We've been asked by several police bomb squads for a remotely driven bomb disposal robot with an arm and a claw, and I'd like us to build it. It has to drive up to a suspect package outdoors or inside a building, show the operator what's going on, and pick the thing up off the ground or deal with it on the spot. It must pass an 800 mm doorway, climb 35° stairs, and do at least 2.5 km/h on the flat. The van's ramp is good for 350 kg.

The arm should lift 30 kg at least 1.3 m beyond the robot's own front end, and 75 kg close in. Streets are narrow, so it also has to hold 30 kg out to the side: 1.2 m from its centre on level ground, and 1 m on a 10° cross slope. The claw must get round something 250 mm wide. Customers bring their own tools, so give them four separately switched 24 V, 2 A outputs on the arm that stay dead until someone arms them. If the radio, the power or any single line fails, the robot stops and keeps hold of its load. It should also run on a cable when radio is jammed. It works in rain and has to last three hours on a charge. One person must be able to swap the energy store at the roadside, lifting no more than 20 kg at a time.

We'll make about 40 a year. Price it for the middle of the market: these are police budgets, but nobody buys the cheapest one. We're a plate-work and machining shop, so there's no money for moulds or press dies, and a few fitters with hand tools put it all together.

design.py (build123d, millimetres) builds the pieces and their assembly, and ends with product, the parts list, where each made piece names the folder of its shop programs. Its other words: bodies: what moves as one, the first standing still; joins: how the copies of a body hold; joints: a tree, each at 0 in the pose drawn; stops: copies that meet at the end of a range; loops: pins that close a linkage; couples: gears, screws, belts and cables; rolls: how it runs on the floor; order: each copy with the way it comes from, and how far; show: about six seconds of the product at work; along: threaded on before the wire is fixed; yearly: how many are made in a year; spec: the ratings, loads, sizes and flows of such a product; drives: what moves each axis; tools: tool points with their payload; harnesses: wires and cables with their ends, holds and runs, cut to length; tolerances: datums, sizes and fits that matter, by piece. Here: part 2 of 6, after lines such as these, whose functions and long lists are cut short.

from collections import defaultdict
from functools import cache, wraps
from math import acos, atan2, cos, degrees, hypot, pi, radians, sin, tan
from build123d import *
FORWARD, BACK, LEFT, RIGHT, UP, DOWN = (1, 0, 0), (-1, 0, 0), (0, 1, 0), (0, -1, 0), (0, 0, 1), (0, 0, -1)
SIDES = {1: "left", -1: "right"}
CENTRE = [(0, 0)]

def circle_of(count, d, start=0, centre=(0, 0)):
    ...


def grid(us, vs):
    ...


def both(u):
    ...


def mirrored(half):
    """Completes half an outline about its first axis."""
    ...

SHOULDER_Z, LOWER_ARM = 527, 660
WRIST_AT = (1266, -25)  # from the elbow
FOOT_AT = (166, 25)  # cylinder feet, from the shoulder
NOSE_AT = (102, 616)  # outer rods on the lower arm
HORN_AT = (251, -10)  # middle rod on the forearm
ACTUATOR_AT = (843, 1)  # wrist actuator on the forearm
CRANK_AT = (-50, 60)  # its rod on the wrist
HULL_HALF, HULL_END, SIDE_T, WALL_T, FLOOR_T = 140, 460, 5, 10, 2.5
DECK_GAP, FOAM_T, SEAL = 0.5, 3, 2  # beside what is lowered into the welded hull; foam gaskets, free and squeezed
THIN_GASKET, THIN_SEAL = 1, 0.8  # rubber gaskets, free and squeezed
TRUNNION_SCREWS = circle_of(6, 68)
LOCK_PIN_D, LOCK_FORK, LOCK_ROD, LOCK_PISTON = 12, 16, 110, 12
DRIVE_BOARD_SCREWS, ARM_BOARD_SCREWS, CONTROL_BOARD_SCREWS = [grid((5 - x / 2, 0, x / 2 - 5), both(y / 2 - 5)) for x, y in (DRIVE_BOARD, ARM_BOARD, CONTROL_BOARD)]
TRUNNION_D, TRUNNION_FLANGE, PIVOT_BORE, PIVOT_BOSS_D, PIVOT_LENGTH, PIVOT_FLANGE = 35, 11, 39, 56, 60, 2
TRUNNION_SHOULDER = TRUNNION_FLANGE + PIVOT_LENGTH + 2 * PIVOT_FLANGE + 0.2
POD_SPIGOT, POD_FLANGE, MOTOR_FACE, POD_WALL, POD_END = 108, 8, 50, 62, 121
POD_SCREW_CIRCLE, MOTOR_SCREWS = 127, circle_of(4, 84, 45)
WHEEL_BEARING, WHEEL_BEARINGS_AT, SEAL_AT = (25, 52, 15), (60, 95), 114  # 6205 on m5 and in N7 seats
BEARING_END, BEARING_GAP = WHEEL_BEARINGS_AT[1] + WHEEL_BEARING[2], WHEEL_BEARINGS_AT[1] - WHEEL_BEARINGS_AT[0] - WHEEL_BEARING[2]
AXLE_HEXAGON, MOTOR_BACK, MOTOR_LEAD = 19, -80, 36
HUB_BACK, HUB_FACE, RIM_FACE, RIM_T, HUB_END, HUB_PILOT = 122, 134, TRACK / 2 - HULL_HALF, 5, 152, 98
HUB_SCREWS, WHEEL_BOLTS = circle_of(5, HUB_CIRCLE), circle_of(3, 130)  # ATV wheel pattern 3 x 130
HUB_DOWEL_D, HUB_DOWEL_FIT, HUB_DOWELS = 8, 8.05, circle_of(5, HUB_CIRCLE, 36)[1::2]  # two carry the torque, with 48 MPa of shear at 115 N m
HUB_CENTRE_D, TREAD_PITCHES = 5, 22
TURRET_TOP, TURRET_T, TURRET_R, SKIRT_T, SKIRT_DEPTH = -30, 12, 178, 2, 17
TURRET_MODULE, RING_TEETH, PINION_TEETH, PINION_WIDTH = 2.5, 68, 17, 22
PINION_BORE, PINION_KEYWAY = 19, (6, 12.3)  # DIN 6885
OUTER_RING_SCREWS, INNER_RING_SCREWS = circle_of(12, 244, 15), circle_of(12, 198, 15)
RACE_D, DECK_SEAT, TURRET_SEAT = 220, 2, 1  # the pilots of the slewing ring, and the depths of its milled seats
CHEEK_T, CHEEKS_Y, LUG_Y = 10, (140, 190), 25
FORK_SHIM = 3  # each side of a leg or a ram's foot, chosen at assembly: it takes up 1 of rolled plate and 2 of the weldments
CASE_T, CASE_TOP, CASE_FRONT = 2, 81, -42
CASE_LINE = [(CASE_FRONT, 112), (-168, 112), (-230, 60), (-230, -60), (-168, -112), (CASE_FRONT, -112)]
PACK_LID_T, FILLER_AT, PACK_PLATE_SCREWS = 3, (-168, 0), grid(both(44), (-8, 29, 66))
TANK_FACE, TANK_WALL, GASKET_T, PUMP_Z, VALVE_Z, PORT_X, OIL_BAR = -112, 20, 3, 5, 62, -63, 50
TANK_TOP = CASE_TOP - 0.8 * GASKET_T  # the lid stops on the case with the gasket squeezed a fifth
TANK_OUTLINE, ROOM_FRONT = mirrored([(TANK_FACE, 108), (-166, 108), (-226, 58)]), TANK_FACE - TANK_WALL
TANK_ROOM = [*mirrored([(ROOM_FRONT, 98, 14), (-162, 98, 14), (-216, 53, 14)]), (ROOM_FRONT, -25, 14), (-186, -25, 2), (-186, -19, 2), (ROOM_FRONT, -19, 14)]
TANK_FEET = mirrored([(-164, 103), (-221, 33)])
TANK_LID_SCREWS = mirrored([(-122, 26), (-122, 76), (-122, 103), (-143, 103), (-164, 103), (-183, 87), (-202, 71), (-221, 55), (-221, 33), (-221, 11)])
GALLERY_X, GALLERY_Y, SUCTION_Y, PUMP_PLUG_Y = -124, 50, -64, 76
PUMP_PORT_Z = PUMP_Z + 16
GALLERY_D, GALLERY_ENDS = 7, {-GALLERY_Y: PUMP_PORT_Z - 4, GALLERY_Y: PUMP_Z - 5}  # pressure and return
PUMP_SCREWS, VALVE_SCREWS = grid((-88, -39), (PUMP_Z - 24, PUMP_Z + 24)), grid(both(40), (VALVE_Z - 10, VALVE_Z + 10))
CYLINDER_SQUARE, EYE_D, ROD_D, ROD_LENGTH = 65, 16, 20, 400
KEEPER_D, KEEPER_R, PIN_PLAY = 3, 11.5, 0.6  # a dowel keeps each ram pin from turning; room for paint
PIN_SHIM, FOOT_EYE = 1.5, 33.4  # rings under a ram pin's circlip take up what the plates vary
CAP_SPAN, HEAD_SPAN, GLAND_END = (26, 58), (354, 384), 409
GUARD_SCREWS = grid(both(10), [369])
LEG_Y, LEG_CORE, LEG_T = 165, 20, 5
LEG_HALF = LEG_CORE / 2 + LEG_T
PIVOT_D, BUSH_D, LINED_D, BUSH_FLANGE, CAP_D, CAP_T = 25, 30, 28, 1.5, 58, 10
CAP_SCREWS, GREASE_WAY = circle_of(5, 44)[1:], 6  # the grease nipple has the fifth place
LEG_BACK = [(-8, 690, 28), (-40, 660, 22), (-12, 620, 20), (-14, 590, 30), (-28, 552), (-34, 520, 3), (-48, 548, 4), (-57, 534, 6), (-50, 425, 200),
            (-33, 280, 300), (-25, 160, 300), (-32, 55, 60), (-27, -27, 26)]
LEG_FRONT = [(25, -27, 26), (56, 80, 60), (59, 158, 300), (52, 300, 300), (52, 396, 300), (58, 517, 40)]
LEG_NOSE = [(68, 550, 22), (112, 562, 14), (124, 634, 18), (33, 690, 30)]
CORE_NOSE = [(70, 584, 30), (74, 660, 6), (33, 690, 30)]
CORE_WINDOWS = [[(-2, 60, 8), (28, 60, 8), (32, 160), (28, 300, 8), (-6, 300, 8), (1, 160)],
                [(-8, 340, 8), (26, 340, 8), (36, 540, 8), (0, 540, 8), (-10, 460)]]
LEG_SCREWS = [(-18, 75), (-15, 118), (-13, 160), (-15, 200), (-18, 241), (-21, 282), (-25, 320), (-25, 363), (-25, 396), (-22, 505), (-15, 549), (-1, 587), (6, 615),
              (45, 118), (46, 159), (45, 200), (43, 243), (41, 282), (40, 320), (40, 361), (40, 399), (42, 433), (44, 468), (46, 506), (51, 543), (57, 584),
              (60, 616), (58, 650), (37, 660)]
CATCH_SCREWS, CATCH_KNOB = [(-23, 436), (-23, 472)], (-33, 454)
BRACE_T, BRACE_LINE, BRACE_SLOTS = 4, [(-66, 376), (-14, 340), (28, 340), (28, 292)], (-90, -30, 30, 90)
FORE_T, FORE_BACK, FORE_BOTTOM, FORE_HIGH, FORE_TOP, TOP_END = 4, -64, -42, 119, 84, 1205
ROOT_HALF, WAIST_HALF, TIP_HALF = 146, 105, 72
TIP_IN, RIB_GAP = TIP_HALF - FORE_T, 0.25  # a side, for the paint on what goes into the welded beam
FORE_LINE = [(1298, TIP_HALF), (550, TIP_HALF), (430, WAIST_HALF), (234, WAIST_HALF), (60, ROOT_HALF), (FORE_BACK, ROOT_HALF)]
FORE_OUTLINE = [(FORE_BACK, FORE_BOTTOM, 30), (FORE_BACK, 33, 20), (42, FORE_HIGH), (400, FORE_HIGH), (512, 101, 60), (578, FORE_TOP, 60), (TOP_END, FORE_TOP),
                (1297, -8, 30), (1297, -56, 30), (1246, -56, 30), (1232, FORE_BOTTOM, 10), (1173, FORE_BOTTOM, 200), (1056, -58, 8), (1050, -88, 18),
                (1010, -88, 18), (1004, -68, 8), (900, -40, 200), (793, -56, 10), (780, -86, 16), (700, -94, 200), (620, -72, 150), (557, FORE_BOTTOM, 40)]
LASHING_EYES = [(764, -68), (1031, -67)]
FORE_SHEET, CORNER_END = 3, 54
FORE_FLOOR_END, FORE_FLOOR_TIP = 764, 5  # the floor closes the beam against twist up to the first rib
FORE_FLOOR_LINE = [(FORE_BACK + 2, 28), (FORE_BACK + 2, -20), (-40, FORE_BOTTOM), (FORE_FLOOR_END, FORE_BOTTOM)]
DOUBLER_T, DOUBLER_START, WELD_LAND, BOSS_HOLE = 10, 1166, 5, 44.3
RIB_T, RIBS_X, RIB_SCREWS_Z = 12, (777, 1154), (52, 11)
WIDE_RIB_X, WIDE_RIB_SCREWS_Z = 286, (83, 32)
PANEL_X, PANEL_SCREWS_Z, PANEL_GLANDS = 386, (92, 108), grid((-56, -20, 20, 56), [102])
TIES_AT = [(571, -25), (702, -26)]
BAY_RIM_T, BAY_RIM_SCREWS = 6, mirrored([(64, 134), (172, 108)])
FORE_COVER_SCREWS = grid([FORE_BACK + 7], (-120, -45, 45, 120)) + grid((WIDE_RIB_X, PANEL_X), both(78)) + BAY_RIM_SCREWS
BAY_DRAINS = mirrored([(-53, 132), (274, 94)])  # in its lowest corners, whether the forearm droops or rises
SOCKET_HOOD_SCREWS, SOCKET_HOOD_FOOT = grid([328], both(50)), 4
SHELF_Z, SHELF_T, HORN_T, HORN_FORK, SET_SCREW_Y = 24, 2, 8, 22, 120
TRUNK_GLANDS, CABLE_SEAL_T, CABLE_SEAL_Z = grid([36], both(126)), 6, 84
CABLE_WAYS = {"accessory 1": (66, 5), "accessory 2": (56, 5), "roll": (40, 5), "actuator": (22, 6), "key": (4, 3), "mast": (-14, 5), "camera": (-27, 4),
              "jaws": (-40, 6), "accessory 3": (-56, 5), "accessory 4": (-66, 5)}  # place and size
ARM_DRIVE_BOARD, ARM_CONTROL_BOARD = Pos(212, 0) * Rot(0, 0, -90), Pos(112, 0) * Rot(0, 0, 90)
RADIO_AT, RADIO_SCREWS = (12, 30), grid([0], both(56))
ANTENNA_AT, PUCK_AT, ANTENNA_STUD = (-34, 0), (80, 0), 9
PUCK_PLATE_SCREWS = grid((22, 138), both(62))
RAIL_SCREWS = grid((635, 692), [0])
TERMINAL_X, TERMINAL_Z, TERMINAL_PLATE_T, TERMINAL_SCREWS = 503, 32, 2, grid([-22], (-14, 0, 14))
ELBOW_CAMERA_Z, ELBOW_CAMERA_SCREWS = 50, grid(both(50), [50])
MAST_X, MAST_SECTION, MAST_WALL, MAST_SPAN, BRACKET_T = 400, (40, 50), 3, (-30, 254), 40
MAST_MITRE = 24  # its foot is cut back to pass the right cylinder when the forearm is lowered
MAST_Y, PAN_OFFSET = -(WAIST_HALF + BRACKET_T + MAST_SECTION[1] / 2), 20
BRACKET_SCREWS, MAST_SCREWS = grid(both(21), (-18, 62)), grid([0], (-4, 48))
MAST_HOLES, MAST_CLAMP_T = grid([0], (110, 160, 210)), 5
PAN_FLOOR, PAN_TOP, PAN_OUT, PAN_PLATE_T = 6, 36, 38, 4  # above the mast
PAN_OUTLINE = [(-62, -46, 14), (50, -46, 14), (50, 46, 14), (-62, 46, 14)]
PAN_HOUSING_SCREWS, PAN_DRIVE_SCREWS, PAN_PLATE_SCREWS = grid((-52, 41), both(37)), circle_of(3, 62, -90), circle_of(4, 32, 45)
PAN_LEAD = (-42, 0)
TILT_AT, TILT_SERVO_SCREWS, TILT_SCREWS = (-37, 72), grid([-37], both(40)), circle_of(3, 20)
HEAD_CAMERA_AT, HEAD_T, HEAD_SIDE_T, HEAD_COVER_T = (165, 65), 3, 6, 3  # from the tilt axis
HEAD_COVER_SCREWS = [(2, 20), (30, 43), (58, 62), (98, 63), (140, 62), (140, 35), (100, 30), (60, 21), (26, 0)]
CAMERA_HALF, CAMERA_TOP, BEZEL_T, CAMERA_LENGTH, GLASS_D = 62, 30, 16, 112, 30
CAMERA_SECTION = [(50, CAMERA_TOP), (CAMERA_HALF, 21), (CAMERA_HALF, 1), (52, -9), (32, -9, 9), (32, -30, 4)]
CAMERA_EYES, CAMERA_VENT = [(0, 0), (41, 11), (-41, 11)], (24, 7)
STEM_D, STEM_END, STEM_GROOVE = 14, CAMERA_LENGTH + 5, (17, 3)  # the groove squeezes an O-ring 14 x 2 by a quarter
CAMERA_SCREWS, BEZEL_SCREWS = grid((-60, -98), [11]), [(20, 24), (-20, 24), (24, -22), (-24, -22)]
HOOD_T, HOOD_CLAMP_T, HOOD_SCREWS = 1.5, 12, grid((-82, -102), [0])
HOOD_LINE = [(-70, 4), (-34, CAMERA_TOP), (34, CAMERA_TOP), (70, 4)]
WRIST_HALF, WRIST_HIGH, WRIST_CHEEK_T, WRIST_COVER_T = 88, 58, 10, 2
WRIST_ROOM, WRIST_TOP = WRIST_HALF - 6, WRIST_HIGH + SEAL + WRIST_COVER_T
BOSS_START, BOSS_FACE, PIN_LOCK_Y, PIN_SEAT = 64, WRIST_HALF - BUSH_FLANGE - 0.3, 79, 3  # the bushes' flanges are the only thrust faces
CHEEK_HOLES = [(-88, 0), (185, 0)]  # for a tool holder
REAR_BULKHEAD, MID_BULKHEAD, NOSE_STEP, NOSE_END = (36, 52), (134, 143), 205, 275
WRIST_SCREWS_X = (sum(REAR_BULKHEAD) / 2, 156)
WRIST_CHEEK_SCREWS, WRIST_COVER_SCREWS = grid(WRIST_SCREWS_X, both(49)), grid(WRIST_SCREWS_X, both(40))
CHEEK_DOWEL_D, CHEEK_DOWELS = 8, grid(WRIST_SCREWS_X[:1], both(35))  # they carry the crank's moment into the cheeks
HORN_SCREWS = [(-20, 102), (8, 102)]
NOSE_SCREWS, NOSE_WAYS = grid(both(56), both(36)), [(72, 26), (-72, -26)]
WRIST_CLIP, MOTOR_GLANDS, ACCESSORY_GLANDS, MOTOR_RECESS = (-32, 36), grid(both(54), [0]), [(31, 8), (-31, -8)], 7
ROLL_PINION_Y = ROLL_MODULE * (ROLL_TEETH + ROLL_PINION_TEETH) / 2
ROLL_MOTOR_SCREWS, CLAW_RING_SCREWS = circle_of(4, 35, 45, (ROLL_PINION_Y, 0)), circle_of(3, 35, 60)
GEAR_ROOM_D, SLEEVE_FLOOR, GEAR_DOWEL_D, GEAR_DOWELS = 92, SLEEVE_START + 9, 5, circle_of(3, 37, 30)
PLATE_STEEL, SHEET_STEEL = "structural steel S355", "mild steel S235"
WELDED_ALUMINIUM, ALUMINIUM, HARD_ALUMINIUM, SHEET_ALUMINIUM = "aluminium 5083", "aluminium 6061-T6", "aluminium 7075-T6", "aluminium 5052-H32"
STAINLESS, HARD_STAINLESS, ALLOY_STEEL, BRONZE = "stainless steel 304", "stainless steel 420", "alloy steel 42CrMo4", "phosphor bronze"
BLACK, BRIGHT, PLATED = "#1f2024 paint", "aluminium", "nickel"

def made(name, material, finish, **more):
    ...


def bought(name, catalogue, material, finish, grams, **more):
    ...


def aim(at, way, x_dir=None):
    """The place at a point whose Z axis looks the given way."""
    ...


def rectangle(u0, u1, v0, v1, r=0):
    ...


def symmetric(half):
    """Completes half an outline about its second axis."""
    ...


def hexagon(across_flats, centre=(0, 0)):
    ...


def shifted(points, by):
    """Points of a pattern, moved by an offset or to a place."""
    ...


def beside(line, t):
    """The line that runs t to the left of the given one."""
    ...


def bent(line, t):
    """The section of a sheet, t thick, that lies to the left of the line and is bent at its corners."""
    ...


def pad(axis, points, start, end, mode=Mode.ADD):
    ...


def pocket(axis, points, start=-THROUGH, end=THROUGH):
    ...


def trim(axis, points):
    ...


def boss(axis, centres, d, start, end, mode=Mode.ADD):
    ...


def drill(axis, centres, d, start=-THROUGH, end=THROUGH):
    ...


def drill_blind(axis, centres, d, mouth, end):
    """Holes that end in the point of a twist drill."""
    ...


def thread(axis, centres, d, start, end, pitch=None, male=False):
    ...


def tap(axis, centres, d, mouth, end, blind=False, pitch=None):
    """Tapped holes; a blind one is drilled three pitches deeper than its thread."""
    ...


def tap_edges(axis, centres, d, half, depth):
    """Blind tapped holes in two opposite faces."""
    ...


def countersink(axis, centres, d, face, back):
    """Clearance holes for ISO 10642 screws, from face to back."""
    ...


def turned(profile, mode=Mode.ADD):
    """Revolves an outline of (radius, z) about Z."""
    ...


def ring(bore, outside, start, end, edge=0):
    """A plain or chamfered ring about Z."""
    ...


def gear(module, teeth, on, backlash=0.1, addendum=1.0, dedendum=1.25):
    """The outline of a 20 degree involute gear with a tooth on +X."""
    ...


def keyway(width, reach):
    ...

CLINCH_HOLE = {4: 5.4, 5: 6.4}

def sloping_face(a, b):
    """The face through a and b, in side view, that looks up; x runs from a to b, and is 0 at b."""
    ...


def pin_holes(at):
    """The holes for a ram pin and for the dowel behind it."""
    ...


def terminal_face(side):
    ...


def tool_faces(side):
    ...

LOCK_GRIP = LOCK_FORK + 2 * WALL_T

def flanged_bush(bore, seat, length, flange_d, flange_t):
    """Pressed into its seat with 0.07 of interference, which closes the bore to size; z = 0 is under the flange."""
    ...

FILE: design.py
@made("Trunnion", ALLOY_STEEL, PLATED)
def make_trunnion():  # hollow for the motor cables
    r, shoulder = TRUNNION_D / 2 - 0.04, TRUNNION_SHOULDER
    with BuildPart() as trunnion:
        turned([(13, -8), (r - 0.5, -8), (r, -7.5), (r, 0), (44.5, 0), (45, 0.5), (45, TRUNNION_FLANGE - 0.5), (44.5, TRUNNION_FLANGE), (r, TRUNNION_FLANGE),
                (r, shoulder - 0.5), (r - 0.5, shoulder), (13.8, shoulder), (13.8, shoulder + 3), (15, shoulder + 3), (15, shoulder + 15), (14, shoulder + 16),
                (12.5, shoulder + 16), (11, shoulder + 14.5), (11, -6)])
        thread("z", CENTRE, 30, shoulder + 16, shoulder + 3, pitch=1.5, male=True)
        tap("z", TRUNNION_SCREWS, 8, 0, TRUNNION_FLANGE)
    return trunnion.part


@made("Thrust washer", STAINLESS, "stainless steel")
def make_thrust_washer():
    with BuildPart() as washer:
        boss("z", CENTRE, 52, 0, 3)
        drill("z", CENTRE, 30.4)
    return washer.part


# ---------------------------------------------------------------- Wheel module
@made("Drive pod", ALUMINIUM, BLACK)
def make_drive_pod():
    seat, spigot = WHEEL_BEARING[1] / 2 - 0.01, POD_SPIGOT / 2
    outside = [(spigot - 0.8, -5), (spigot, -4.2), (spigot, 0), (70, 0), (70, POD_FLANGE - 1), (69, POD_FLANGE), (55, POD_FLANGE), (55, POD_WALL - 2),
               (53, POD_WALL), (34, POD_WALL), (34, POD_END - 1), (33, POD_END)]
    groove = [(seat, BEARING_END + 2.2), (27.5, BEARING_END + 2.2), (27.5, BEARING_END), (seat, BEARING_END)]  # DIN 472, 52
    inside = [(seat + 0.5, POD_END), (seat, POD_END - 1), *groove, (seat, WHEEL_BEARINGS_AT[0]), (22, WHEEL_BEARINGS_AT[0]), (22, MOTOR_FACE + 4),
              (28, MOTOR_FACE + 4), (28, MOTOR_FACE + 0.5), (28.5, MOTOR_FACE), (51, MOTOR_FACE), (51, -4.5), (51.5, -5)]
    with BuildPart() as pod:
        turned(outside + inside)
        drill("z", circle_of(6, POD_SCREW_CIRCLE), 6.6)
        drill("z", MOTOR_SCREWS, 6.6)
    return pod.part


@made("Bearing spacer", ALUMINIUM, BRIGHT)
def make_bearing_spacer():
    with BuildPart() as spacer:
        ring(45, 51.8, 0, BEARING_GAP, 0.3)
    return spacer.part


@made("Inner spacer", STAINLESS, "stainless steel")
def make_inner_spacer():  # the axle is pressed in against it and the inboard inner ring, not through the balls
    with BuildPart() as spacer:
        ring(WHEEL_BEARING[0] + 0.3, 32, 0, BEARING_GAP, 0.3)
    return spacer.part


@made("Stub axle", ALLOY_STEEL, PLATED)
def make_stub_axle():
    r, first = WHEEL_BEARING[0] / 2 + 0.005, WHEEL_BEARINGS_AT[0] - 0.1
    groove = [(r, first - 1.3), (11.95, first - 1.3), (11.95, first), (r, first)]  # DIN 471, 25
    with BuildPart() as axle:
        turned([(0, 26), (9, 26), (11, 28), (11, 55), (r - 0.5, 55), (r, 56), *groove, (r, BEARING_END), (15.5, BEARING_END), (16, BEARING_END + 1.5),
                (16, HUB_FACE - 10), (32.5, HUB_FACE - 10), (33, HUB_FACE - 9.5), (33, HUB_FACE), (9.97, HUB_FACE), (9.97, HUB_FACE + 3.5),
                (9.5, HUB_FACE + 4), (0, HUB_FACE + 4)])
        with BuildSketch(Plane.XY.offset(26)):
            Circle(12)
            Polygon(*hexagon(AXLE_HEXAGON - 0.06), align=None, mode=Mode.SUBTRACT)
        extrude(amount=28, mode=Mode.SUBTRACT)
        tap("z", HUB_SCREWS, 6, HUB_FACE, HUB_FACE - 10)
        drill("z", HUB_DOWELS, HUB_DOWEL_D)
    return axle.part


@made("Wheel hub", ALUMINIUM, BRIGHT)
def make_wheel_hub():
    r = HUB_PILOT / 2 - 0.1
    with BuildPart() as hub:
        turned([(0, HUB_FACE + 6), (10, HUB_FACE + 6), (10, HUB_FACE + 0.6), (10.6, HUB_FACE), (36, HUB_FACE), (36, HUB_BACK + 1), (37, HUB_BACK),
                (74, HUB_BACK), (75, HUB_BACK + 1), (75, RIM_FACE), (r, RIM_FACE), (r, HUB_END - 9), (34, HUB_END), (0, HUB_END)])
        drill("z", HUB_SCREWS, 6.6)
        drill("z", HUB_SCREWS, 11, HUB_END - 8, HUB_END)
        drill("z", HUB_DOWELS, HUB_DOWEL_FIT, HUB_FACE, HUB_FACE + 11)
        drill("z", CENTRE, HUB_CENTRE_D, HUB_END - 3, HUB_END)
        tap("z", WHEEL_BOLTS, 10, RIM_FACE, HUB_BACK)
    return hub.part


# ---------------------------------------------------------------- Turret
@made("Turret pinion", ALLOY_STEEL, "blackened steel")
def make_turret_pinion():
    with BuildPart() as pinion:
        extrude(gear(TURRET_MODULE, PINION_TEETH, Plane.XY, backlash=0.2), PINION_WIDTH, dir=UP)
        drill("z", CENTRE, PINION_BORE)
        pocket("z", keyway(*PINION_KEYWAY))
    return pinion.part


@made("Turret plate", PLATE_STEEL, BLACK)
def make_turret_plate():
    under = TURRET_TOP - TURRET_T
    with BuildPart() as plate:
        boss("z", CENTRE, 2 * TURRET_R, under, TURRET_TOP)
        pad("z", rectangle(-74, 142, *both(CHEEKS_Y[1] + CHEEK_T), 10), under, TURRET_TOP)
        pad("z", [(*p, 4) for p in CASE_LINE], under, TURRET_TOP)
        turned(rectangle(80, RACE_D / 2 + 0.04, under, under + TURRET_SEAT), Mode.SUBTRACT)  # faced after welding
        countersink("z", INNER_RING_SCREWS, 8, TURRET_TOP, under)
        pocket("z", rectangle(-17.3, 17.3, -17.3, 17.3, 5))  # drives the slip ring
        drill("z", TANK_FEET, 5.5)
    return plate.part


@made("Rotor seal", "rubber EPDM", "black rubber")
def make_rotor_seal():  # keeps rain out of the slewing ring
    with BuildPart() as seal:
        pad("z", rectangle(-26, 26, -26, 26, 10), 0, 2)
        pocket("z", rectangle(-16.7, 16.7, -16.7, 16.7, 5.7))
    return seal.part


@made("Turret skirt", SHEET_STEEL, BLACK)
def make_turret_skirt():
    with BuildPart() as skirt:
        ring(2 * (TURRET_R - SKIRT_T), 2 * TURRET_R, -SKIRT_DEPTH, 0)
    return skirt.part


# The scoop behind the foot pin clears the cylinder's cap when the arm is stowed.
FOOT_NOSE = [(140, TURRET_TOP), (188, -2, 10), (184, 42, 16), (152, 42, 12), (142, 2, 14), (112, -8, 30)]


@made("Turret cheek", PLATE_STEEL, BLACK)
def make_turret_cheek():
    with BuildPart() as cheek:
        pad("y", [(-68, TURRET_TOP), *FOOT_NOSE, (70, 4, 40), (38, 34, 30), (35, 61, 3), (26, 63, 3), (14, 46, 20), (-22, 44, 50), (-56, 14, 60)],
            *both(CHEEK_T / 2))
        drill("y", CENTRE, PIVOT_D)
        pin_holes(FOOT_AT)
        tap("y", [(v, u) for u, v in CAP_SCREWS], 4, *both(CHEEK_T / 2))
    return cheek.part


@made("Cylinder lug", PLATE_STEEL, BLACK)
def make_cylinder_lug():
    with BuildPart() as lug:
        pad("y", [(108, TURRET_TOP), (174, TURRET_TOP), *FOOT_NOSE[1:-1], (108, -12, 6)], *both(CHEEK_T / 2))
        pin_holes(FOOT_AT)
    return lug.part


@made("Pack case", SHEET_STEEL, BLACK)
def make_pack_case():
    with BuildPart() as case:
        pad("z", bent(CASE_LINE, CASE_T), TURRET_TOP, CASE_TOP)
    return case.part


@made("Pack front", SHEET_STEEL, BLACK)
def make_pack_front():
    half = CASE_LINE[0][1] - CASE_T
    with BuildPart() as front:
        pad("x", symmetric([(half, TURRET_TOP + 1), (half, CASE_TOP), (98, CASE_TOP), (98, VALVE_Z - 22, 8)]), CASE_FRONT - CASE_T, CASE_FRONT)
        pocket("x", rectangle(-104, 104, TURRET_TOP - 5, TURRET_TOP + 2))
        drill("x", [(PUMP_PLUG_Y, PUMP_Z)], 36)
    return front.part


@made("Pack plate", PLATE_STEEL, BLACK)
def make_pack_plate():  # takes a cable reel or a tool rack
    back = CASE_LINE[2][0]
    with BuildPart() as plate:
        pad("x", rectangle(-58, 58, -20, CASE_TOP - 3, 3), back - WALL_T, back)
        tap("x", PACK_PLATE_SCREWS, 4, back - WALL_T, back)
    return plate.part


@made("Oil tank", ALUMINIUM, BRIGHT)
def make_oil_tank():  # its front wall is the manifold between pump and valves
    with BuildPart() as tank:
        pad("z", TANK_OUTLINE, TURRET_TOP, TANK_TOP)
        pocket("z", TANK_ROOM, TURRET_TOP + 6, TANK_TOP)
        drill("x", [(SUCTION_Y, PUMP_Z)], 25, TANK_FACE, ROOM_FRONT)
        drill("x", [(-GALLERY_Y, PUMP_PORT_Z), *grid(both(GALLERY_Y), [VALVE_Z])], 4.5, TANK_FACE, GALLERY_X)  # ports of pump and valves
        for y, end in GALLERY_ENDS.items():
            drill("z", [(GALLERY_X, y)], GALLERY_D, TANK_TOP, end)
        drill("x", [(GALLERY_Y, PUMP_Z)], GALLERY_D, TANK_FACE, ROOM_FRONT)  # the return comes out 35 under the lowest level
        tap("z", grid([GALLERY_X], both(GALLERY_Y)), 8, TANK_TOP, TANK_TOP - 11, pitch=1)
        tap("x", [(GALLERY_Y, PUMP_Z)], 8, TANK_FACE, TANK_FACE - 8, pitch=1)
        tap("z", TANK_FEET, 5, TURRET_TOP, TURRET_TOP + 15, blind=True)
        tap("z", TANK_LID_SCREWS, 4, TANK_TOP, TANK_TOP - 10, blind=True)
        tap("x", PUMP_SCREWS + VALVE_SCREWS, 5, TANK_FACE, TANK_FACE - 12, blind=True)
    return tank.part


@made("Tank gasket", "rubber NBR", "black rubber")
def make_tank_gasket():
    with BuildPart() as gasket:
        pad("z", TANK_OUTLINE, TANK_TOP, TANK_TOP + GASKET_T)
        pocket("z", TANK_ROOM)
        drill("z", TANK_LID_SCREWS, 4.5)
    return gasket.part


@made("Pack lid", SHEET_STEEL, BLACK)
def make_pack_lid():
    with BuildPart() as lid:
        pad("z", [(*p, 4) for p in CASE_LINE], CASE_TOP, CASE_TOP + PACK_LID_T)
        drill("z", TANK_LID_SCREWS, 4.5)
        tap("z", [FILLER_AT], 16, CASE_TOP + PACK_LID_T, CASE_TOP, pitch=1)
    return lid.part


# ---------------------------------------------------------------- Lower arm
def bush_seats():
    drill("y", CENTRE, BUSH_D)
    drill("y", [(0, LOWER_ARM)], LINED_D)


@made("Leg plate", WELDED_ALUMINIUM, BLACK)
def make_leg_plate():
    with BuildPart() as plate:
        pad("y", LEG_BACK + LEG_FRONT + LEG_NOSE, *both(LEG_T / 2))
        bush_seats()
        pin_holes(NOSE_AT)
        drill("y", [*LEG_SCREWS, *CATCH_SCREWS, CATCH_KNOB], 5.5)
    return plate.part


@made("Leg core", ALUMINIUM, BLACK)
def make_leg_core():
    with BuildPart() as core:
        pad("y", LEG_BACK + LEG_FRONT + CORE_NOSE, *both(LEG_CORE / 2))
        for window in CORE_WINDOWS:
            pocket("y", window)
        bush_seats()
        tap("y", [*LEG_SCREWS, *CATCH_SCREWS, CATCH_KNOB], 5, *both(LEG_CORE / 2))
    return core.part


@made("Leg brace", WELDED_ALUMINIUM, BLACK)
def make_leg_brace():
    half = LEG_Y - LEG_HALF
    with BuildPart() as brace:
        pad("y", bent(BRACE_LINE, BRACE_T), *both(half))
        for y in BRACE_SLOTS:
            pocket(sloping_face(*BRACE_LINE[:2]), rectangle(-52, -26, y - 7, y + 7, 6), *both(BRACE_T + 1))
        for side in SIDES:  # ways of the trunk cables
            pocket("y", [(-39, 339), (8, 330), (8, 365), (-21, 365)], side * half, side * (half - 24))
    return brace.part


@made("Leg catch", STAINLESS, "stainless steel")
def make_leg_catch():
    with BuildPart() as catch:
        pad("y", [(-13, 425, 8), (-13, 483, 8), (-30, 483, 8), (-48, 454, 10), (-30, 425, 8)], *both(1.5))
        drill("y", [*CATCH_SCREWS, CATCH_KNOB], 5.5)
    return catch.part


@made("Arm bush", BRONZE, "bronze")
def make_arm_bush():  # of the shoulder; the gap between the two in a leg is their grease groove
    return flanged_bush(PIVOT_D, BUSH_D, 13, 42, BUSH_FLANGE)


@bought("Lined bush", "PTFE-lined flanged bush ISO 3547 25 x 28 x 11.5, bronze backed", BRONZE, "bronze", 16)
def make_lined_bush():  # of elbow and wrist
    return flanged_bush(PIVOT_D, LINED_D, 10, 35, BUSH_FLANGE)


@made("Leg shim", BRONZE, "bronze")
def make_leg_shim():
    with BuildPart() as shim:
        boss("z", CENTRE, 52, 0, FORK_SHIM)
        drill("z", CENTRE, PIVOT_D + 0.3)
    return shim.part


SHOULDER_PIN = CHEEKS_Y[1] - CHEEKS_Y[0] + CHEEK_T


@made("Shoulder pin", STAINLESS, "stainless steel")
def make_shoulder_pin():
    r, rim = PIVOT_D / 2 - 0.03, CAP_D / 2
    with BuildPart() as pin:
        turned([(0, -SHOULDER_PIN), (r - 1, -SHOULDER_PIN), (r, 1 - SHOULDER_PIN), (r, 0), (rim, 0), (rim, CAP_T - 1), (rim - 1, CAP_T), (0, CAP_T)])
        countersink("z", CAP_SCREWS, 4, CAP_T, 0)
        # Grease goes from the nipple along the pin and out between the bushes
        drill("x", [(0, CAP_T / 2)], 3, rim, 0)
        drill_blind("z", CENTRE, GREASE_WAY, -SHOULDER_PIN, CAP_T - 3.4)
        drill("y", [(0, -SHOULDER_PIN / 2)], 3)
        tap("x", [(0, CAP_T / 2)], 6, rim, rim - 7, blind=True)
        tap("z", CENTRE, 8, -SHOULDER_PIN, 10 - SHOULDER_PIN, blind=True, pitch=1)
    return pin.part


ELBOW_END = LEG_Y + LEG_HALF + BUSH_FLANGE + FORK_SHIM + 0.5


@made("Elbow shaft", STAINLESS, "stainless steel")
def make_elbow_shaft():
    with BuildPart() as shaft:
        ring(0, PIVOT_D - 0.06, -ELBOW_END, ELBOW_END, 1)
        tap_edges("z", CENTRE, 10, ELBOW_END, 18)
    return shaft.part


def end_cap(d, t, screw):
    with BuildPart() as cap:
        turned([(0, 0), (d / 2 - 0.3, 0), (d / 2, 0.3), (d / 2, t - 1.5), (d / 2 - 1.5, t), (0, t)])
        countersink("z", CENTRE, screw, t, 0)
    return cap.part


@made("Elbow cap", STAINLESS, "stainless steel")
def make_elbow_cap():
    return end_cap(CAP_D, CAP_T, 10)

def clevis_pin(d, grip, head_d, groove_d, clip_t):
    """A headed pin with a DIN 471 groove; z = 0 is under the head."""
    r, near = d / 2 - 0.03, -grip - PIN_PLAY - PIN_SHIM * (d == EYE_D)
    far = near - clip_t - 0.2
    with BuildPart() as pin:
        turned([(0, far - 2.5), (r - 0.6, far - 2.5), (r, far - 1.9), (r, far), (groove_d / 2, far), (groove_d / 2, near), (r, near), (r, 0), (head_d / 2, 0),
                (head_d / 2, 3), (head_d / 2 - 0.5, 3.5), (0, 3.5)])
        if d == EYE_D:
            drill("z", [(KEEPER_R, 0)], KEEPER_D + 0.1)
            drill("z", CENTRE, 10, 2, 3.5)
    return pin.part


FOOT_GRIP, ROD_GRIP, HORN_GRIP = 2 * LUG_Y + CHEEK_T, 2 * LEG_HALF, HORN_FORK + 2 * HORN_T


# The ram pins are hardened and ground, and stand still in their plates; the lined bushes in the rams' eyes turn on them.
@made("Foot pin", HARD_STAINLESS, "brass")
def make_foot_pin():
    return clevis_pin(EYE_D, FOOT_GRIP, 29, 15.2, 1)


@made("Rod pin", HARD_STAINLESS, "brass")
def make_rod_pin():
    return clevis_pin(EYE_D, ROD_GRIP, 29, 15.2, 1)


@made("Horn pin", HARD_STAINLESS, "stainless steel")
def make_horn_pin():
    return clevis_pin(EYE_D, HORN_GRIP, 29, 15.2, 1)


@made("Lock pin", HARD_STAINLESS, "stainless steel")
def make_lock_pin():
    return clevis_pin(LOCK_PIN_D, LOCK_GRIP, 18, 11.5, 1)


@made("Cylinder guard", STAINLESS, "stainless steel")
def make_cylinder_guard():
    with BuildPart() as guard:
        pad("x", rectangle(-28, 28, 296, HEAD_SPAN[1], 4), CYLINDER_SQUARE / 2, CYLINDER_SQUARE / 2 + 2)
        drill("x", GUARD_SCREWS, 4.5)
    return guard.part


# ---------------------------------------------------------------- Forearm
FORE_INSIDE = beside(FORE_LINE, FORE_T)
FORE_SIDE_SCREWS = grid(RIBS_X, RIB_SCREWS_Z) + grid([WIDE_RIB_X], WIDE_RIB_SCREWS_Z) + grid([PANEL_X], PANEL_SCREWS_Z) + TIES_AT
WAIST_IN, ROOT_IN = WAIST_HALF - FORE_T, ROOT_HALF - FORE_T


def forearm_side(side):
    with BuildPart() as plate:
        pad("z", [(p[0], side * p[1], *p[2:]) for p in bent(FORE_LINE, FORE_T)], -100, FORE_HIGH + 1)
        trim("y", FORE_OUTLINE)
        drill("y", [(0, 0), WRIST_AT], BOSS_HOLE)
        drill("y", [ACTUATOR_AT], 20)
        drill("y", LASHING_EYES, 14)
        drill("y", FORE_SIDE_SCREWS, 5.5)
        drill("y", shifted(BRACKET_SCREWS, (MAST_X, 0)), CLINCH_HOLE[5])
        drill(terminal_face(side), CENTRE, 10.4, 0, -FORE_T)
        drill(terminal_face(side), TERMINAL_SCREWS, CLINCH_HOLE[4], 0, -FORE_T)
        for face in tool_faces(side):
            drill(face, CENTRE, CLINCH_HOLE[4], 0, -FORE_T)
    return plate.part


@made("Forearm left side", WELDED_ALUMINIUM, BLACK)
def make_forearm_left_side():
    return forearm_side(1)


@made("Forearm right side", WELDED_ALUMINIUM, BLACK)
def make_forearm_right_side():
    return forearm_side(-1)


@made("Terminal plate", SHEET_ALUMINIUM, BLACK)
def make_terminal_plate():
    with BuildPart() as plate:
        pad("z", rectangle(-30, 20, -21, 21, 3), 0, TERMINAL_PLATE_T)
        drill("z", CENTRE, 10.4)
        drill("z", TERMINAL_SCREWS, 4.5)
    return plate.part


@made("Forearm floor", WELDED_ALUMINIUM, BLACK)
def make_forearm_floor():
    with BuildPart() as floor:
        pad("y", bent(FORE_FLOOR_LINE, FORE_SHEET), *both(ROOT_HALF))
        trim("z", mirrored([FORE_INSIDE[0], *[(*p, 8) for p in FORE_INSIDE[1:-1]], FORE_INSIDE[-1]]))
        pocket("z", rectangle(205, 470, -60, 60, 16))  # the middle cylinder folds into this slot
        pocket("z", rectangle(HORN_AT[0] - 20, HORN_AT[0] + 20, 0, 76, 6))  # way of its pin
        for side in SIDES:  # ways of the trunk cables
            pocket("z", rectangle(-28, 70, side * 100, side * 170, 16))
        drill("z", [(FORE_FLOOR_END, 0)], 2 * (TIP_IN - FORE_FLOOR_TIP))  # a fishtail lets the seams run out softly
    return floor.part


@made("Forearm top", WELDED_ALUMINIUM, BLACK)
def make_forearm_top():
    with BuildPart() as top:
        pad("z", mirrored([(TOP_END, TIP_IN), (*FORE_INSIDE[1], 8), (*FORE_INSIDE[2], 8), (PANEL_X + RIB_T / 2, WAIST_IN)]), FORE_TOP - FORE_SHEET, FORE_TOP)
        drill("z", grid(RIBS_X, both(36)), 5.5)
        drill("z", RAIL_SCREWS, CLINCH_HOLE[5])
    return top.part


@made("Forearm corner", WELDED_ALUMINIUM, BLACK)
def make_forearm_corner():
    with BuildPart() as corner:
        pad("y", [(FORE_BACK + 2, 28), (-46, 28), (CORNER_END, 108), (CORNER_END, FORE_HIGH), (FORE_BACK + 2, FORE_HIGH)], *both(FORE_SHEET / 2))
    return corner.part


@made("Forearm back", WELDED_ALUMINIUM, BLACK)
def make_forearm_back():
    half, face = ROOT_IN - FORE_SHEET, FORE_BACK + 2
    with BuildPart() as back:
        pad("x", rectangle(-half, half, 28, FORE_HIGH), face, face + WALL_T)
        tap("z", FORE_COVER_SCREWS[:4], 5, FORE_HIGH, FORE_HIGH - 11, blind=True)
        tap("x", ELBOW_CAMERA_SCREWS, 5, face, face + WALL_T)
        tap("x", [(0, ELBOW_CAMERA_Z)], 12, face + WALL_T, face, pitch=1.5)
    return back.part


BAY_ENDS, BAY_EDGE = (FORE_BACK + 2 + WALL_T, WIDE_RIB_X - RIB_T / 2), beside(FORE_LINE, FORE_T + 18)
BAY_OPENING = mirrored([(BAY_ENDS[1] - 10, BAY_EDGE[3][1], 6), *BAY_EDGE[3:5], (BAY_ENDS[0] + 10, BAY_EDGE[4][1], 6), (BAY_ENDS[0] + 10, 20),
                        (BAY_ENDS[0] + 5, 14)])


@made("Bay rim", WELDED_ALUMINIUM, BLACK)
def make_bay_rim():  # seam-welded; the gasket lies on it unbroken inside all the screws
    corner = ROOT_IN - FORE_SHEET
    with BuildPart() as rim:
        pad("z", mirrored([(BAY_ENDS[1], WAIST_IN), *[(*p, 8) for p in FORE_INSIDE[3:5]], (CORNER_END, ROOT_IN), (CORNER_END, corner), (BAY_ENDS[0], corner)]),
            FORE_HIGH - BAY_RIM_T, FORE_HIGH)
        pocket("z", BAY_OPENING)
        tap("z", BAY_RIM_SCREWS, 5, FORE_HIGH, FORE_HIGH - BAY_RIM_T)
    return rim.part


@made("Elbow tube", WELDED_ALUMINIUM, BLACK)
def make_elbow_tube():
    with BuildPart() as tube:
        ring(PIVOT_D, 44, *both(LEG_HALF + 2 - LEG_Y))
        tap("x", [(0, SET_SCREW_Y)], 8, -22, -10)
    return tube.part


@made("Elbow horn", WELDED_ALUMINIUM, BLACK)
def make_elbow_horn():
    end = WIDE_RIB_X - RIB_T / 2
    with BuildPart() as horn:
        pad("y", [(-32, SHELF_Z), (-32, -30, 8), (0, FORE_BOTTOM + FORE_SHEET), (196, FORE_BOTTOM + FORE_SHEET), (216, -28, 10), (264, -28, 16),
                  (end, 0), (end, SHELF_Z)],
            *both(HORN_T / 2))
        pocket("y", rectangle(-40, 0, -50, 30))
        drill("y", CENTRE, BOSS_HOLE)
        pin_holes(HORN_AT)
    return horn.part


@made("Wide rib", WELDED_ALUMINIUM, BLACK)
def make_wide_rib():
    with BuildPart() as rib:
        pad("x", symmetric([(HORN_FORK / 2, 16, 4), (HORN_FORK / 2, 0), (56, 0, 10), (64, FORE_BOTTOM + FORE_SHEET), (WAIST_IN, FORE_BOTTOM + FORE_SHEET),
                            (WAIST_IN, FORE_HIGH)]), *both(RIB_T / 2))
        pocket("x", rectangle(-72, 72, CABLE_SEAL_Z - 16, CABLE_SEAL_Z + 16, 14))
        tap_edges("y", grid([0], WIDE_RIB_SCREWS_Z), 5, WAIST_IN, 10)
        tap("z", grid([0], both(78)), 5, FORE_HIGH, FORE_HIGH - 11, blind=True)
    return rib.part


@made("Cable seal", "rubber EPDM", "black rubber")
def make_cable_seal():  # shuts the rib's window; the looms are bedded in it with sealant
    with BuildPart() as seal:
        pad("x", rectangle(-84, 84, CABLE_SEAL_Z - 27, CABLE_SEAL_Z + 27, 12), 0, CABLE_SEAL_T)
        for y, d in CABLE_WAYS.values():
            drill("x", [(y, CABLE_SEAL_Z)], d)
    return seal.part


@made("Board shelf", WELDED_ALUMINIUM, BLACK)
def make_board_shelf():  # welded all round: the floor of the sealed bay
    with BuildPart() as shelf:
        pad("z", mirrored([(WIDE_RIB_X - RIB_T / 2, WAIST_IN), *[(*p, 8) for p in FORE_INSIDE[3:5]], (FORE_FLOOR_LINE[0][0] + FORE_SHEET, ROOT_IN)]), SHELF_Z,
            SHELF_Z + SHELF_T)
        drill("z", TRUNK_GLANDS, 16.3)
        drill("z", BAY_DRAINS, 4.5)
        drill("z", shifted(ARM_BOARD_SCREWS, ARM_DRIVE_BOARD) + shifted(CONTROL_BOARD_SCREWS, ARM_CONTROL_BOARD), 4.2)
        drill("z", shifted(RADIO_SCREWS, RADIO_AT), CLINCH_HOLE[4])
    return shelf.part


@made("Socket panel", ALUMINIUM, BLACK)
def make_socket_panel():
    with BuildPart() as panel:
        pad("x", rectangle(*both(WAIST_IN - RIB_GAP), FORE_TOP - 6, FORE_HIGH), *both(RIB_T / 2))
        tap("x", PANEL_GLANDS, 12, *both(RIB_T / 2), pitch=1.5)
        tap_edges("y", grid([0], PANEL_SCREWS_Z), 5, WAIST_IN - RIB_GAP, 10)
        tap("z", grid([0], both(78)), 5, FORE_HIGH, FORE_HIGH - 11, blind=True)
    return panel.part


@made("Forearm rib", ALUMINIUM, BLACK)
def make_forearm_rib():
    half, top = TIP_IN - RIB_GAP, FORE_TOP - FORE_SHEET
    with BuildPart() as rib:
        pad("x", symmetric([(50, 60, 14), (50, 0, 3), (half, 0), (half, top - 5), (half - 5, top)]), *both(RIB_T / 2))
        tap_edges("y", grid([0], RIB_SCREWS_Z), 5, half, 10)
        tap("z", grid([0], both(36)), 5, top, top - 11, blind=True)
    return rib.part


@made("Forearm tie", ALUMINIUM, BRIGHT)
def make_forearm_tie():
    with BuildPart() as tie:
        ring(0, 12, *both(RIB_GAP - TIP_IN))
        tap_edges("z", CENTRE, 5, TIP_IN - RIB_GAP, 10)
    return tie.part


FORE_COVER_OUTLINE = mirrored([(398, WAIST_HALF, 4), *FORE_LINE[3:5], (FORE_BACK, ROOT_HALF, 4)])
COVER_UNDER, COVER_TOP = FORE_HIGH + SEAL, FORE_HIGH + SEAL + FORE_SHEET


@made("Forearm gasket", "foam", "black rubber")
def make_forearm_gasket():
    with BuildPart() as gasket:
        pad("z", FORE_COVER_OUTLINE, FORE_HIGH, FORE_HIGH + FOAM_T)
        pocket("z", BAY_OPENING)
        pocket("z", rectangle(WIDE_RIB_X + 8, PANEL_X - 8, *both(WAIST_HALF - 10), 4))
        drill("z", FORE_COVER_SCREWS, 9.2)
    return gasket.part


@made("Forearm cover", SHEET_ALUMINIUM, BLACK)
def make_forearm_cover():
    with BuildPart() as cover:
        pad("z", FORE_COVER_OUTLINE, COVER_UNDER, COVER_TOP)
        drill("z", FORE_COVER_SCREWS, 5.5)
        tap("z", [ANTENNA_AT, PUCK_AT], 16, COVER_TOP, COVER_UNDER, pitch=1)
        drill("z", PUCK_PLATE_SCREWS + SOCKET_HOOD_SCREWS, CLINCH_HOLE[4])
    return cover.part


@made("Socket hood", "PA12", "black plastic")
def make_socket_hood():  # turns the rain that runs down the cover away from the sockets
    with BuildPart() as hood:
        pad("y", [(338, 0), (350, 18, 8), (398, 18, 3), (398, 0)], *both(70))
        pad("z", rectangle(320, 345, *both(70)), 0, SOCKET_HOOD_FOOT)
        trim("z", rectangle(320, 398, *both(70), 8))
        pocket("y", [(343, 0), (353, 15), (394, 15), (394, 0)], *both(64))
        drill("z", SOCKET_HOOD_SCREWS, 4.5)
    return hood.part


@made("Ground plane", STAINLESS, "stainless steel")
def make_ground_plane():
    with BuildPart() as plate:
        pad("z", rectangle(10, 150, -74, 74, 14), 0, 2)
        drill("z", [PUCK_AT], 17)
        drill("z", PUCK_PLATE_SCREWS, 4.5)
    return plate.part


@made("Accessory rail", ALUMINIUM, BLACK)
def make_accessory_rail():
    with BuildPart() as rail:
        pad("z", rectangle(617, 710, -30, 30, 4), 0, 18)
        pocket("z", rectangle(600, 720, -17, 17), 9, 18)
        pocket("z", rectangle(655, 672, -40, 40), 9, 18)
        drill("z", RAIL_SCREWS, 5.5)
    return rail.part


@made("Wrist boss", WELDED_ALUMINIUM, BLACK)
def make_wrist_boss():  # z = 0 is the forearm's middle; both are faced and reamed in line after welding
    with BuildPart() as sleeve:
        ring(PIVOT_D, 44, BOSS_START, BOSS_FACE)
        tap("x", [(0, PIN_LOCK_Y)], 8, 22, 10)
    return sleeve.part


@made("Wrist doubler", WELDED_ALUMINIUM, BLACK)
def make_wrist_doubler():  # welded all round inside the forearm's tip, it keeps the boss square under its overhung pin
    top, bottom = FORE_TOP - FORE_SHEET, FORE_BOTTOM + WELD_LAND
    with BuildPart() as doubler:
        pad("y", [(DOUBLER_START, bottom, 12), (DOUBLER_START, top), (TOP_END - 4, top), *shifted([(16, 25)], WRIST_AT), (WRIST_AT[0] - 8, bottom)],
            *both(DOUBLER_T / 2))
        drill("y", [WRIST_AT], BOSS_HOLE)
    return doubler.part


@made("Actuator shaft", ALLOY_STEEL, PLATED)
def make_actuator_shaft():
    with BuildPart() as shaft:
        ring(0, 19.94, -TIP_HALF, TIP_HALF, 0.8)
        tap_edges("z", CENTRE, 6, TIP_HALF, 13)
    return shaft.part


@made("Actuator spacer", "acetal (POM)", "black plastic")
def make_actuator_spacer():
    with BuildPart() as spacer:
        ring(20.3, 28, 0, 37.4, 0.5)
    return spacer.part


@made("Actuator cap", "brass C360", "brass")
def make_actuator_cap():
    return end_cap(28, 5, 6)


# ---------------------------------------------------------------- Mast and cameras
@made("Mast bracket", ALUMINIUM, BLACK)
def make_mast_bracket():
    half = MAST_SECTION[0] / 2
    with BuildPart() as bracket:
        pad("y", rectangle(-28, 28, -28, 72, 4), 0, BRACKET_T + 6)
        pocket("y", rectangle(-half - 0.2, half + 0.2, -40, 80), BRACKET_T, BRACKET_T + 6)
        for z in (-18, 62):
            pocket("y", rectangle(-40, 40, z - 8 - 10 * (z < 0), z + 8 + 10 * (z > 0)), 8, BRACKET_T + 6)
        drill("y", BRACKET_SCREWS, 5.5)
        tap("y", MAST_SCREWS, 6, BRACKET_T, BRACKET_T - 15, blind=True)
    return bracket.part


@made("Mast", "aluminium 6063-T6", BLACK)
def make_mast():
    x, y = MAST_SECTION[0] / 2, MAST_SECTION[1] / 2
    with BuildPart() as mast:
        pad("z", rectangle(-x, x, -y, y, MAST_WALL + 1), MAST_SPAN[0] - x, MAST_SPAN[1])
        split(bisect_by=Plane(Pos(0, 0, MAST_SPAN[0]) * Rot(0, MAST_MITRE, 0)))
        pocket("z", rectangle(MAST_WALL - x, x - MAST_WALL, MAST_WALL - y, y - MAST_WALL, 1))
        drill("y", MAST_SCREWS, 6.6, 0, y)
        drill("y", MAST_SCREWS, 14, -y, 0)
        drill("y", MAST_HOLES, 20)
        drill("x", shifted(MAST_HOLES, (0, 20)), 14)
    return mast.part


@made("Mast clamp plate", STAINLESS, "stainless steel")
def make_mast_clamp_plate():  # spreads the screws' pull over the tube's wall
    with BuildPart() as plate:
        pad("y", rectangle(-15.5, 15.5, MAST_SCREWS[0][1] - 18, MAST_SCREWS[1][1] + 18, 4), -MAST_CLAMP_T, 0)
        drill("y", MAST_SCREWS, 6.6)
    return plate.part


@made("Mast gusset", ALUMINIUM, BLACK)
def make_mast_gusset():
    wall = PAN_OFFSET - MAST_SECTION[1] / 2
    with BuildPart() as gusset:
        pad("x", [(wall, 0), (-42, 0), (-42, -12, 6), (wall - 4, -130), (wall, -130)], *both(MAST_WALL / 2))
    return gusset.part


@made("Mast cap", ALUMINIUM, BLACK)
def make_mast_cap():
    with BuildPart() as cap:
        pad("z", PAN_OUTLINE, 0, PAN_FLOOR)
        drill("z", PAN_HOUSING_SCREWS + PAN_DRIVE_SCREWS, 4.5)
        drill("z", [PAN_LEAD], 13)
    return cap.part


@made("Pan housing", ALUMINIUM, BLACK)
def make_pan_housing():
    with BuildPart() as housing:
        pad("z", PAN_OUTLINE, PAN_FLOOR, PAN_TOP)
        pocket("z", mirrored([(45, 20, 9), (24, 42, 9), (-38, 42, 9), (-57, 24, 9)]), PAN_FLOOR, PAN_TOP - 3)
        drill("z", CENTRE, 45)
        tap("z", PAN_HOUSING_SCREWS, 4, PAN_FLOOR, PAN_FLOOR + 9, blind=True)
    return housing.part


@made("Pan plate", ALUMINIUM, BRIGHT)
def make_pan_plate():
    with BuildPart() as plate:
        pad("z", rectangle(-60, 32, -50, 50, 12), PAN_OUT, PAN_OUT + PAN_PLATE_T)
        drill("z", CENTRE, 19)
        countersink("z", PAN_PLATE_SCREWS, 4, PAN_OUT + PAN_PLATE_T, PAN_OUT)
        countersink("z", TILT_SERVO_SCREWS, 4, PAN_OUT, PAN_OUT + PAN_PLATE_T)
    return plate.part


HEAD_CAMERA_SCREWS = shifted([(x, -z) for x, z in CAMERA_SCREWS], HEAD_CAMERA_AT)


def head_plate(t):
    x, z = HEAD_CAMERA_AT
    pad("y", [(-18, -18, 14), (12, -18, 14), (70, z - 47, 20), (x - BEZEL_T, z - 37, 6), (x - BEZEL_T, z + 5, 6), (52, z + 5, 20), (-18, 14, 14)], *both(t / 2))


def head_side(side):
    faces = both(side * HEAD_SIDE_T / 2)
    with BuildPart() as plate:
        head_plate(HEAD_SIDE_T)
        countersink("y", TILT_SCREWS, 4, *faces)
        countersink("y", HEAD_CAMERA_SCREWS, 5, *faces)
        tap("y", HEAD_COVER_SCREWS, 4, *faces)
    return plate.part


@made("Head left side", ALUMINIUM, BLACK)
def make_head_left_side():
    return head_side(1)


@made("Head right side", ALUMINIUM, BLACK)
def make_head_right_side():
    return head_side(-1)


@made("Head cover", SHEET_ALUMINIUM, BLACK)
def make_head_cover():
    with BuildPart() as cover:
        head_plate(HEAD_COVER_T)
        drill("y", HEAD_COVER_SCREWS, 4.5)
    return cover.part


@made("Camera hood", SHEET_ALUMINIUM, "grey paint")
def make_camera_hood():
    with BuildPart() as hood:
        pad("x", bent(HOOD_LINE, HOOD_T), -CAMERA_LENGTH, 34)
        for side in SIDES:
            pocket("z", rectangle(-CAMERA_LENGTH, -12, side * 28, side * 90))
        drill("z", HOOD_SCREWS, 4.5)
    return hood.part


@made("Hood clamp", ALUMINIUM, BLACK)
def make_hood_clamp():
    with BuildPart() as clamp:
        pad("z", rectangle(-CAMERA_LENGTH, -72, -28, 28, 4), 0, HOOD_CLAMP_T)
        drill("z", HOOD_SCREWS, 4.5)
    return clamp.part


@made("Camera housing", ALUMINIUM, BLACK)
def make_camera_housing():
    with BuildPart() as housing:
        pad("x", symmetric(CAMERA_SECTION), -CAMERA_LENGTH, -BEZEL_T)
        drill("x", CAMERA_EYES[:1], 33, -BEZEL_T, -76)
        drill("x", CAMERA_EYES[1:], 31, -BEZEL_T, -42)
        pocket("x", rectangle(-41, 41, 0, 14), -BEZEL_T, -42)
        drill("x", CENTRE, STEM_D + 0.3)
        drill("x", CENTRE, STEM_GROOVE[0], -CAMERA_LENGTH, STEM_GROOVE[1] - CAMERA_LENGTH)
        drill("x", [CAMERA_VENT], 7)
        tap("x", [CAMERA_VENT], 10, -CAMERA_LENGTH, 8 - CAMERA_LENGTH, blind=True, pitch=1)
        tap("x", BEZEL_SCREWS, 3, -BEZEL_T, -BEZEL_T - 8, blind=True)
        tap_edges("y", CAMERA_SCREWS, 5, CAMERA_HALF, 11)
        tap("z", HOOD_SCREWS, 4, -CAMERA_TOP, 8 - CAMERA_TOP, blind=True)
    return housing.part


@made("Camera gasket", "rubber EPDM", "black rubber")
def make_camera_gasket():
    with BuildPart() as gasket:
        pad("x", symmetric(CAMERA_SECTION), -BEZEL_T, THIN_GASKET - BEZEL_T)
        drill("x", CAMERA_EYES, GLASS_D + 1)
        drill("x", BEZEL_SCREWS, 3.4)
    return gasket.part


@made("Camera bezel", ALUMINIUM, BRIGHT)
def make_camera_bezel():
    with BuildPart() as bezel:
        pad("x", symmetric(CAMERA_SECTION), THIN_SEAL - BEZEL_T, 0)
        drill("x", CAMERA_EYES, GLASS_D - 3)
        drill("x", CAMERA_EYES, GLASS_D + 0.4, -BEZEL_T, -3)
        drill("x", BEZEL_SCREWS, 3.4)
        drill("x", BEZEL_SCREWS, 6.5, -3, 0)
    return bezel.part


# ---------------------------------------------------------------- Wrist
WRIST_HORN = [(34, 88), (18, 122, 16), (-28, 122, 20)]


@made("Wrist cheek", HARD_ALUMINIUM, BLACK)
def make_wrist_cheek():
    with BuildPart() as cheek:
        pad("y", [(NOSE_STEP, -60, 6), (NOSE_STEP, 60, 6), (50, 72, 20), *WRIST_HORN, (-124, 38, 70), (-112, -78, 66), (126, -78, 150)],
            *both(WRIST_CHEEK_T / 2))
        drill("y", CENTRE, LINED_D)
        tap("y", CHEEK_HOLES, 6, *both(WRIST_CHEEK_T / 2))
        drill("y", WRIST_CHEEK_SCREWS, 6.6)
        drill("y", CHEEK_DOWELS, CHEEK_DOWEL_D)
        tap("y", HORN_SCREWS, 5, *both(WRIST_CHEEK_T / 2))
    return cheek.part


@made("Wrist horn", ALUMINIUM, BLACK)
def make_wrist_horn():
    with BuildPart() as horn:
        pad("y", [(32, 90, 3), *WRIST_HORN[1:], (-64, 90, 3)], *both(5))
        drill("y", HORN_SCREWS, 5.5)
    return horn.part


@made("Wrist wall", ALUMINIUM, BLACK)
def make_wrist_wall():  # bonded to the cheek, its ends bedded in sealant: it closes the gaskets' seat between bulkhead and nose
    start, end = REAR_BULKHEAD[1] + RIB_GAP, MID_BULKHEAD[1] - RIB_GAP
    with BuildPart() as wall:
        pad("y", rectangle(start, end, *both(WRIST_HIGH)), WRIST_ROOM, WRIST_HALF)
        pocket("y", rectangle(start + 12, end - 12, *both(WRIST_HIGH - 12), 8))
    return wall.part


@made("Wrist pin", STAINLESS, "blackened steel")
def make_wrist_pin():  # it stands in the forearm's boss, where a set screw reaches into its side; z = 0 is the forearm's middle
    end = WRIST_HALF + WRIST_CHEEK_T
    with BuildPart() as pin:
        ring(0, PIVOT_D - 0.03, BOSS_START, end, 1)
        drill("z", CENTRE, 18, end - 6, end)
        drill_blind("x", [(0, PIN_LOCK_Y)], 8.2, PIVOT_D / 2, PIVOT_D / 2 - PIN_SEAT + 0.48)
    return pin.part


def wrist_block(span, x):
    """A block between the wrist cheeks, with the tapped holes in its four sides at x."""
    pad("x", rectangle(-WRIST_HALF, WRIST_HALF, -WRIST_HIGH, WRIST_HIGH), *span)
    tap_edges("y", [p for p in WRIST_CHEEK_SCREWS if p[0] == x], 6, WRIST_HALF, 14)
    tap_edges("z", [p for p in WRIST_COVER_SCREWS if p[0] == x], 5, WRIST_HIGH, 12)


def lead_in(d, mouth, way):
    """Chamfers the mouth of a bore on the claw's axis."""
    with Locations(aim((mouth, 0, 0), way)):
        Cone(d / 2 + 0.8, d / 2, 0.8, align=(Align.CENTER, Align.CENTER, Align.MIN), mode=Mode.SUBTRACT)


@made("Rear bulkhead", WELDED_ALUMINIUM, BLACK)
def make_rear_bulkhead():
    with BuildPart() as plate:
        wrist_block(REAR_BULKHEAD, WRIST_SCREWS_X[0])
        for side in SIDES:
            drill("y", CHEEK_DOWELS, CHEEK_DOWEL_D, side * WRIST_HALF, side * (WRIST_HALF - 14))
        drill("x", [(ROLL_PINION_Y, 0)], 39, REAR_BULKHEAD[1] - MOTOR_RECESS, REAR_BULKHEAD[1])
        tap("x", MOTOR_GLANDS + ACCESSORY_GLANDS, 12, *REAR_BULKHEAD, pitch=1.5)
        tap("x", [WRIST_CLIP], 5, REAR_BULKHEAD[0], REAR_BULKHEAD[0] + 8, blind=True)
    return plate.part


@made("Wrist crank", WELDED_ALUMINIUM, BLACK)
def make_wrist_crank():
    x, z = CRANK_AT
    with BuildPart() as crank:
        pad("y", [(REAR_BULKHEAD[0], -24), (REAR_BULKHEAD[0], 54), (x - 18, z + 20, 16), (x - 18, z - 12, 16)], *both(HORN_T / 2))
        pin_holes(CRANK_AT)
    return crank.part


@made("Motor bulkhead", ALUMINIUM, BLACK)
def make_motor_bulkhead():
    with BuildPart() as plate:
        boss("x", CENTRE, GEAR_ROOM_D - 0.06, MID_BULKHEAD[1], MID_BULKHEAD[1] + 2)  # this pilot fixes the gears' centre distance
        pocket("x", rectangle(30, 60, -60, 60))
        pad("x", rectangle(*both(WRIST_ROOM - 1), *both(WRIST_HIGH - 1), 4), *MID_BULKHEAD)
        drill("x", CENTRE, 20)
        drill("x", [(ROLL_PINION_Y, 0)], 22)
        countersink("x", ROLL_MOTOR_SCREWS, 4, *MID_BULKHEAD[::-1])
        tap("x", CLAW_RING_SCREWS, 4, MID_BULKHEAD[0], MID_BULKHEAD[1] + 2)
        drill("x", NOSE_SCREWS, 6.6)
        drill("x", NOSE_WAYS, 9)
    return plate.part
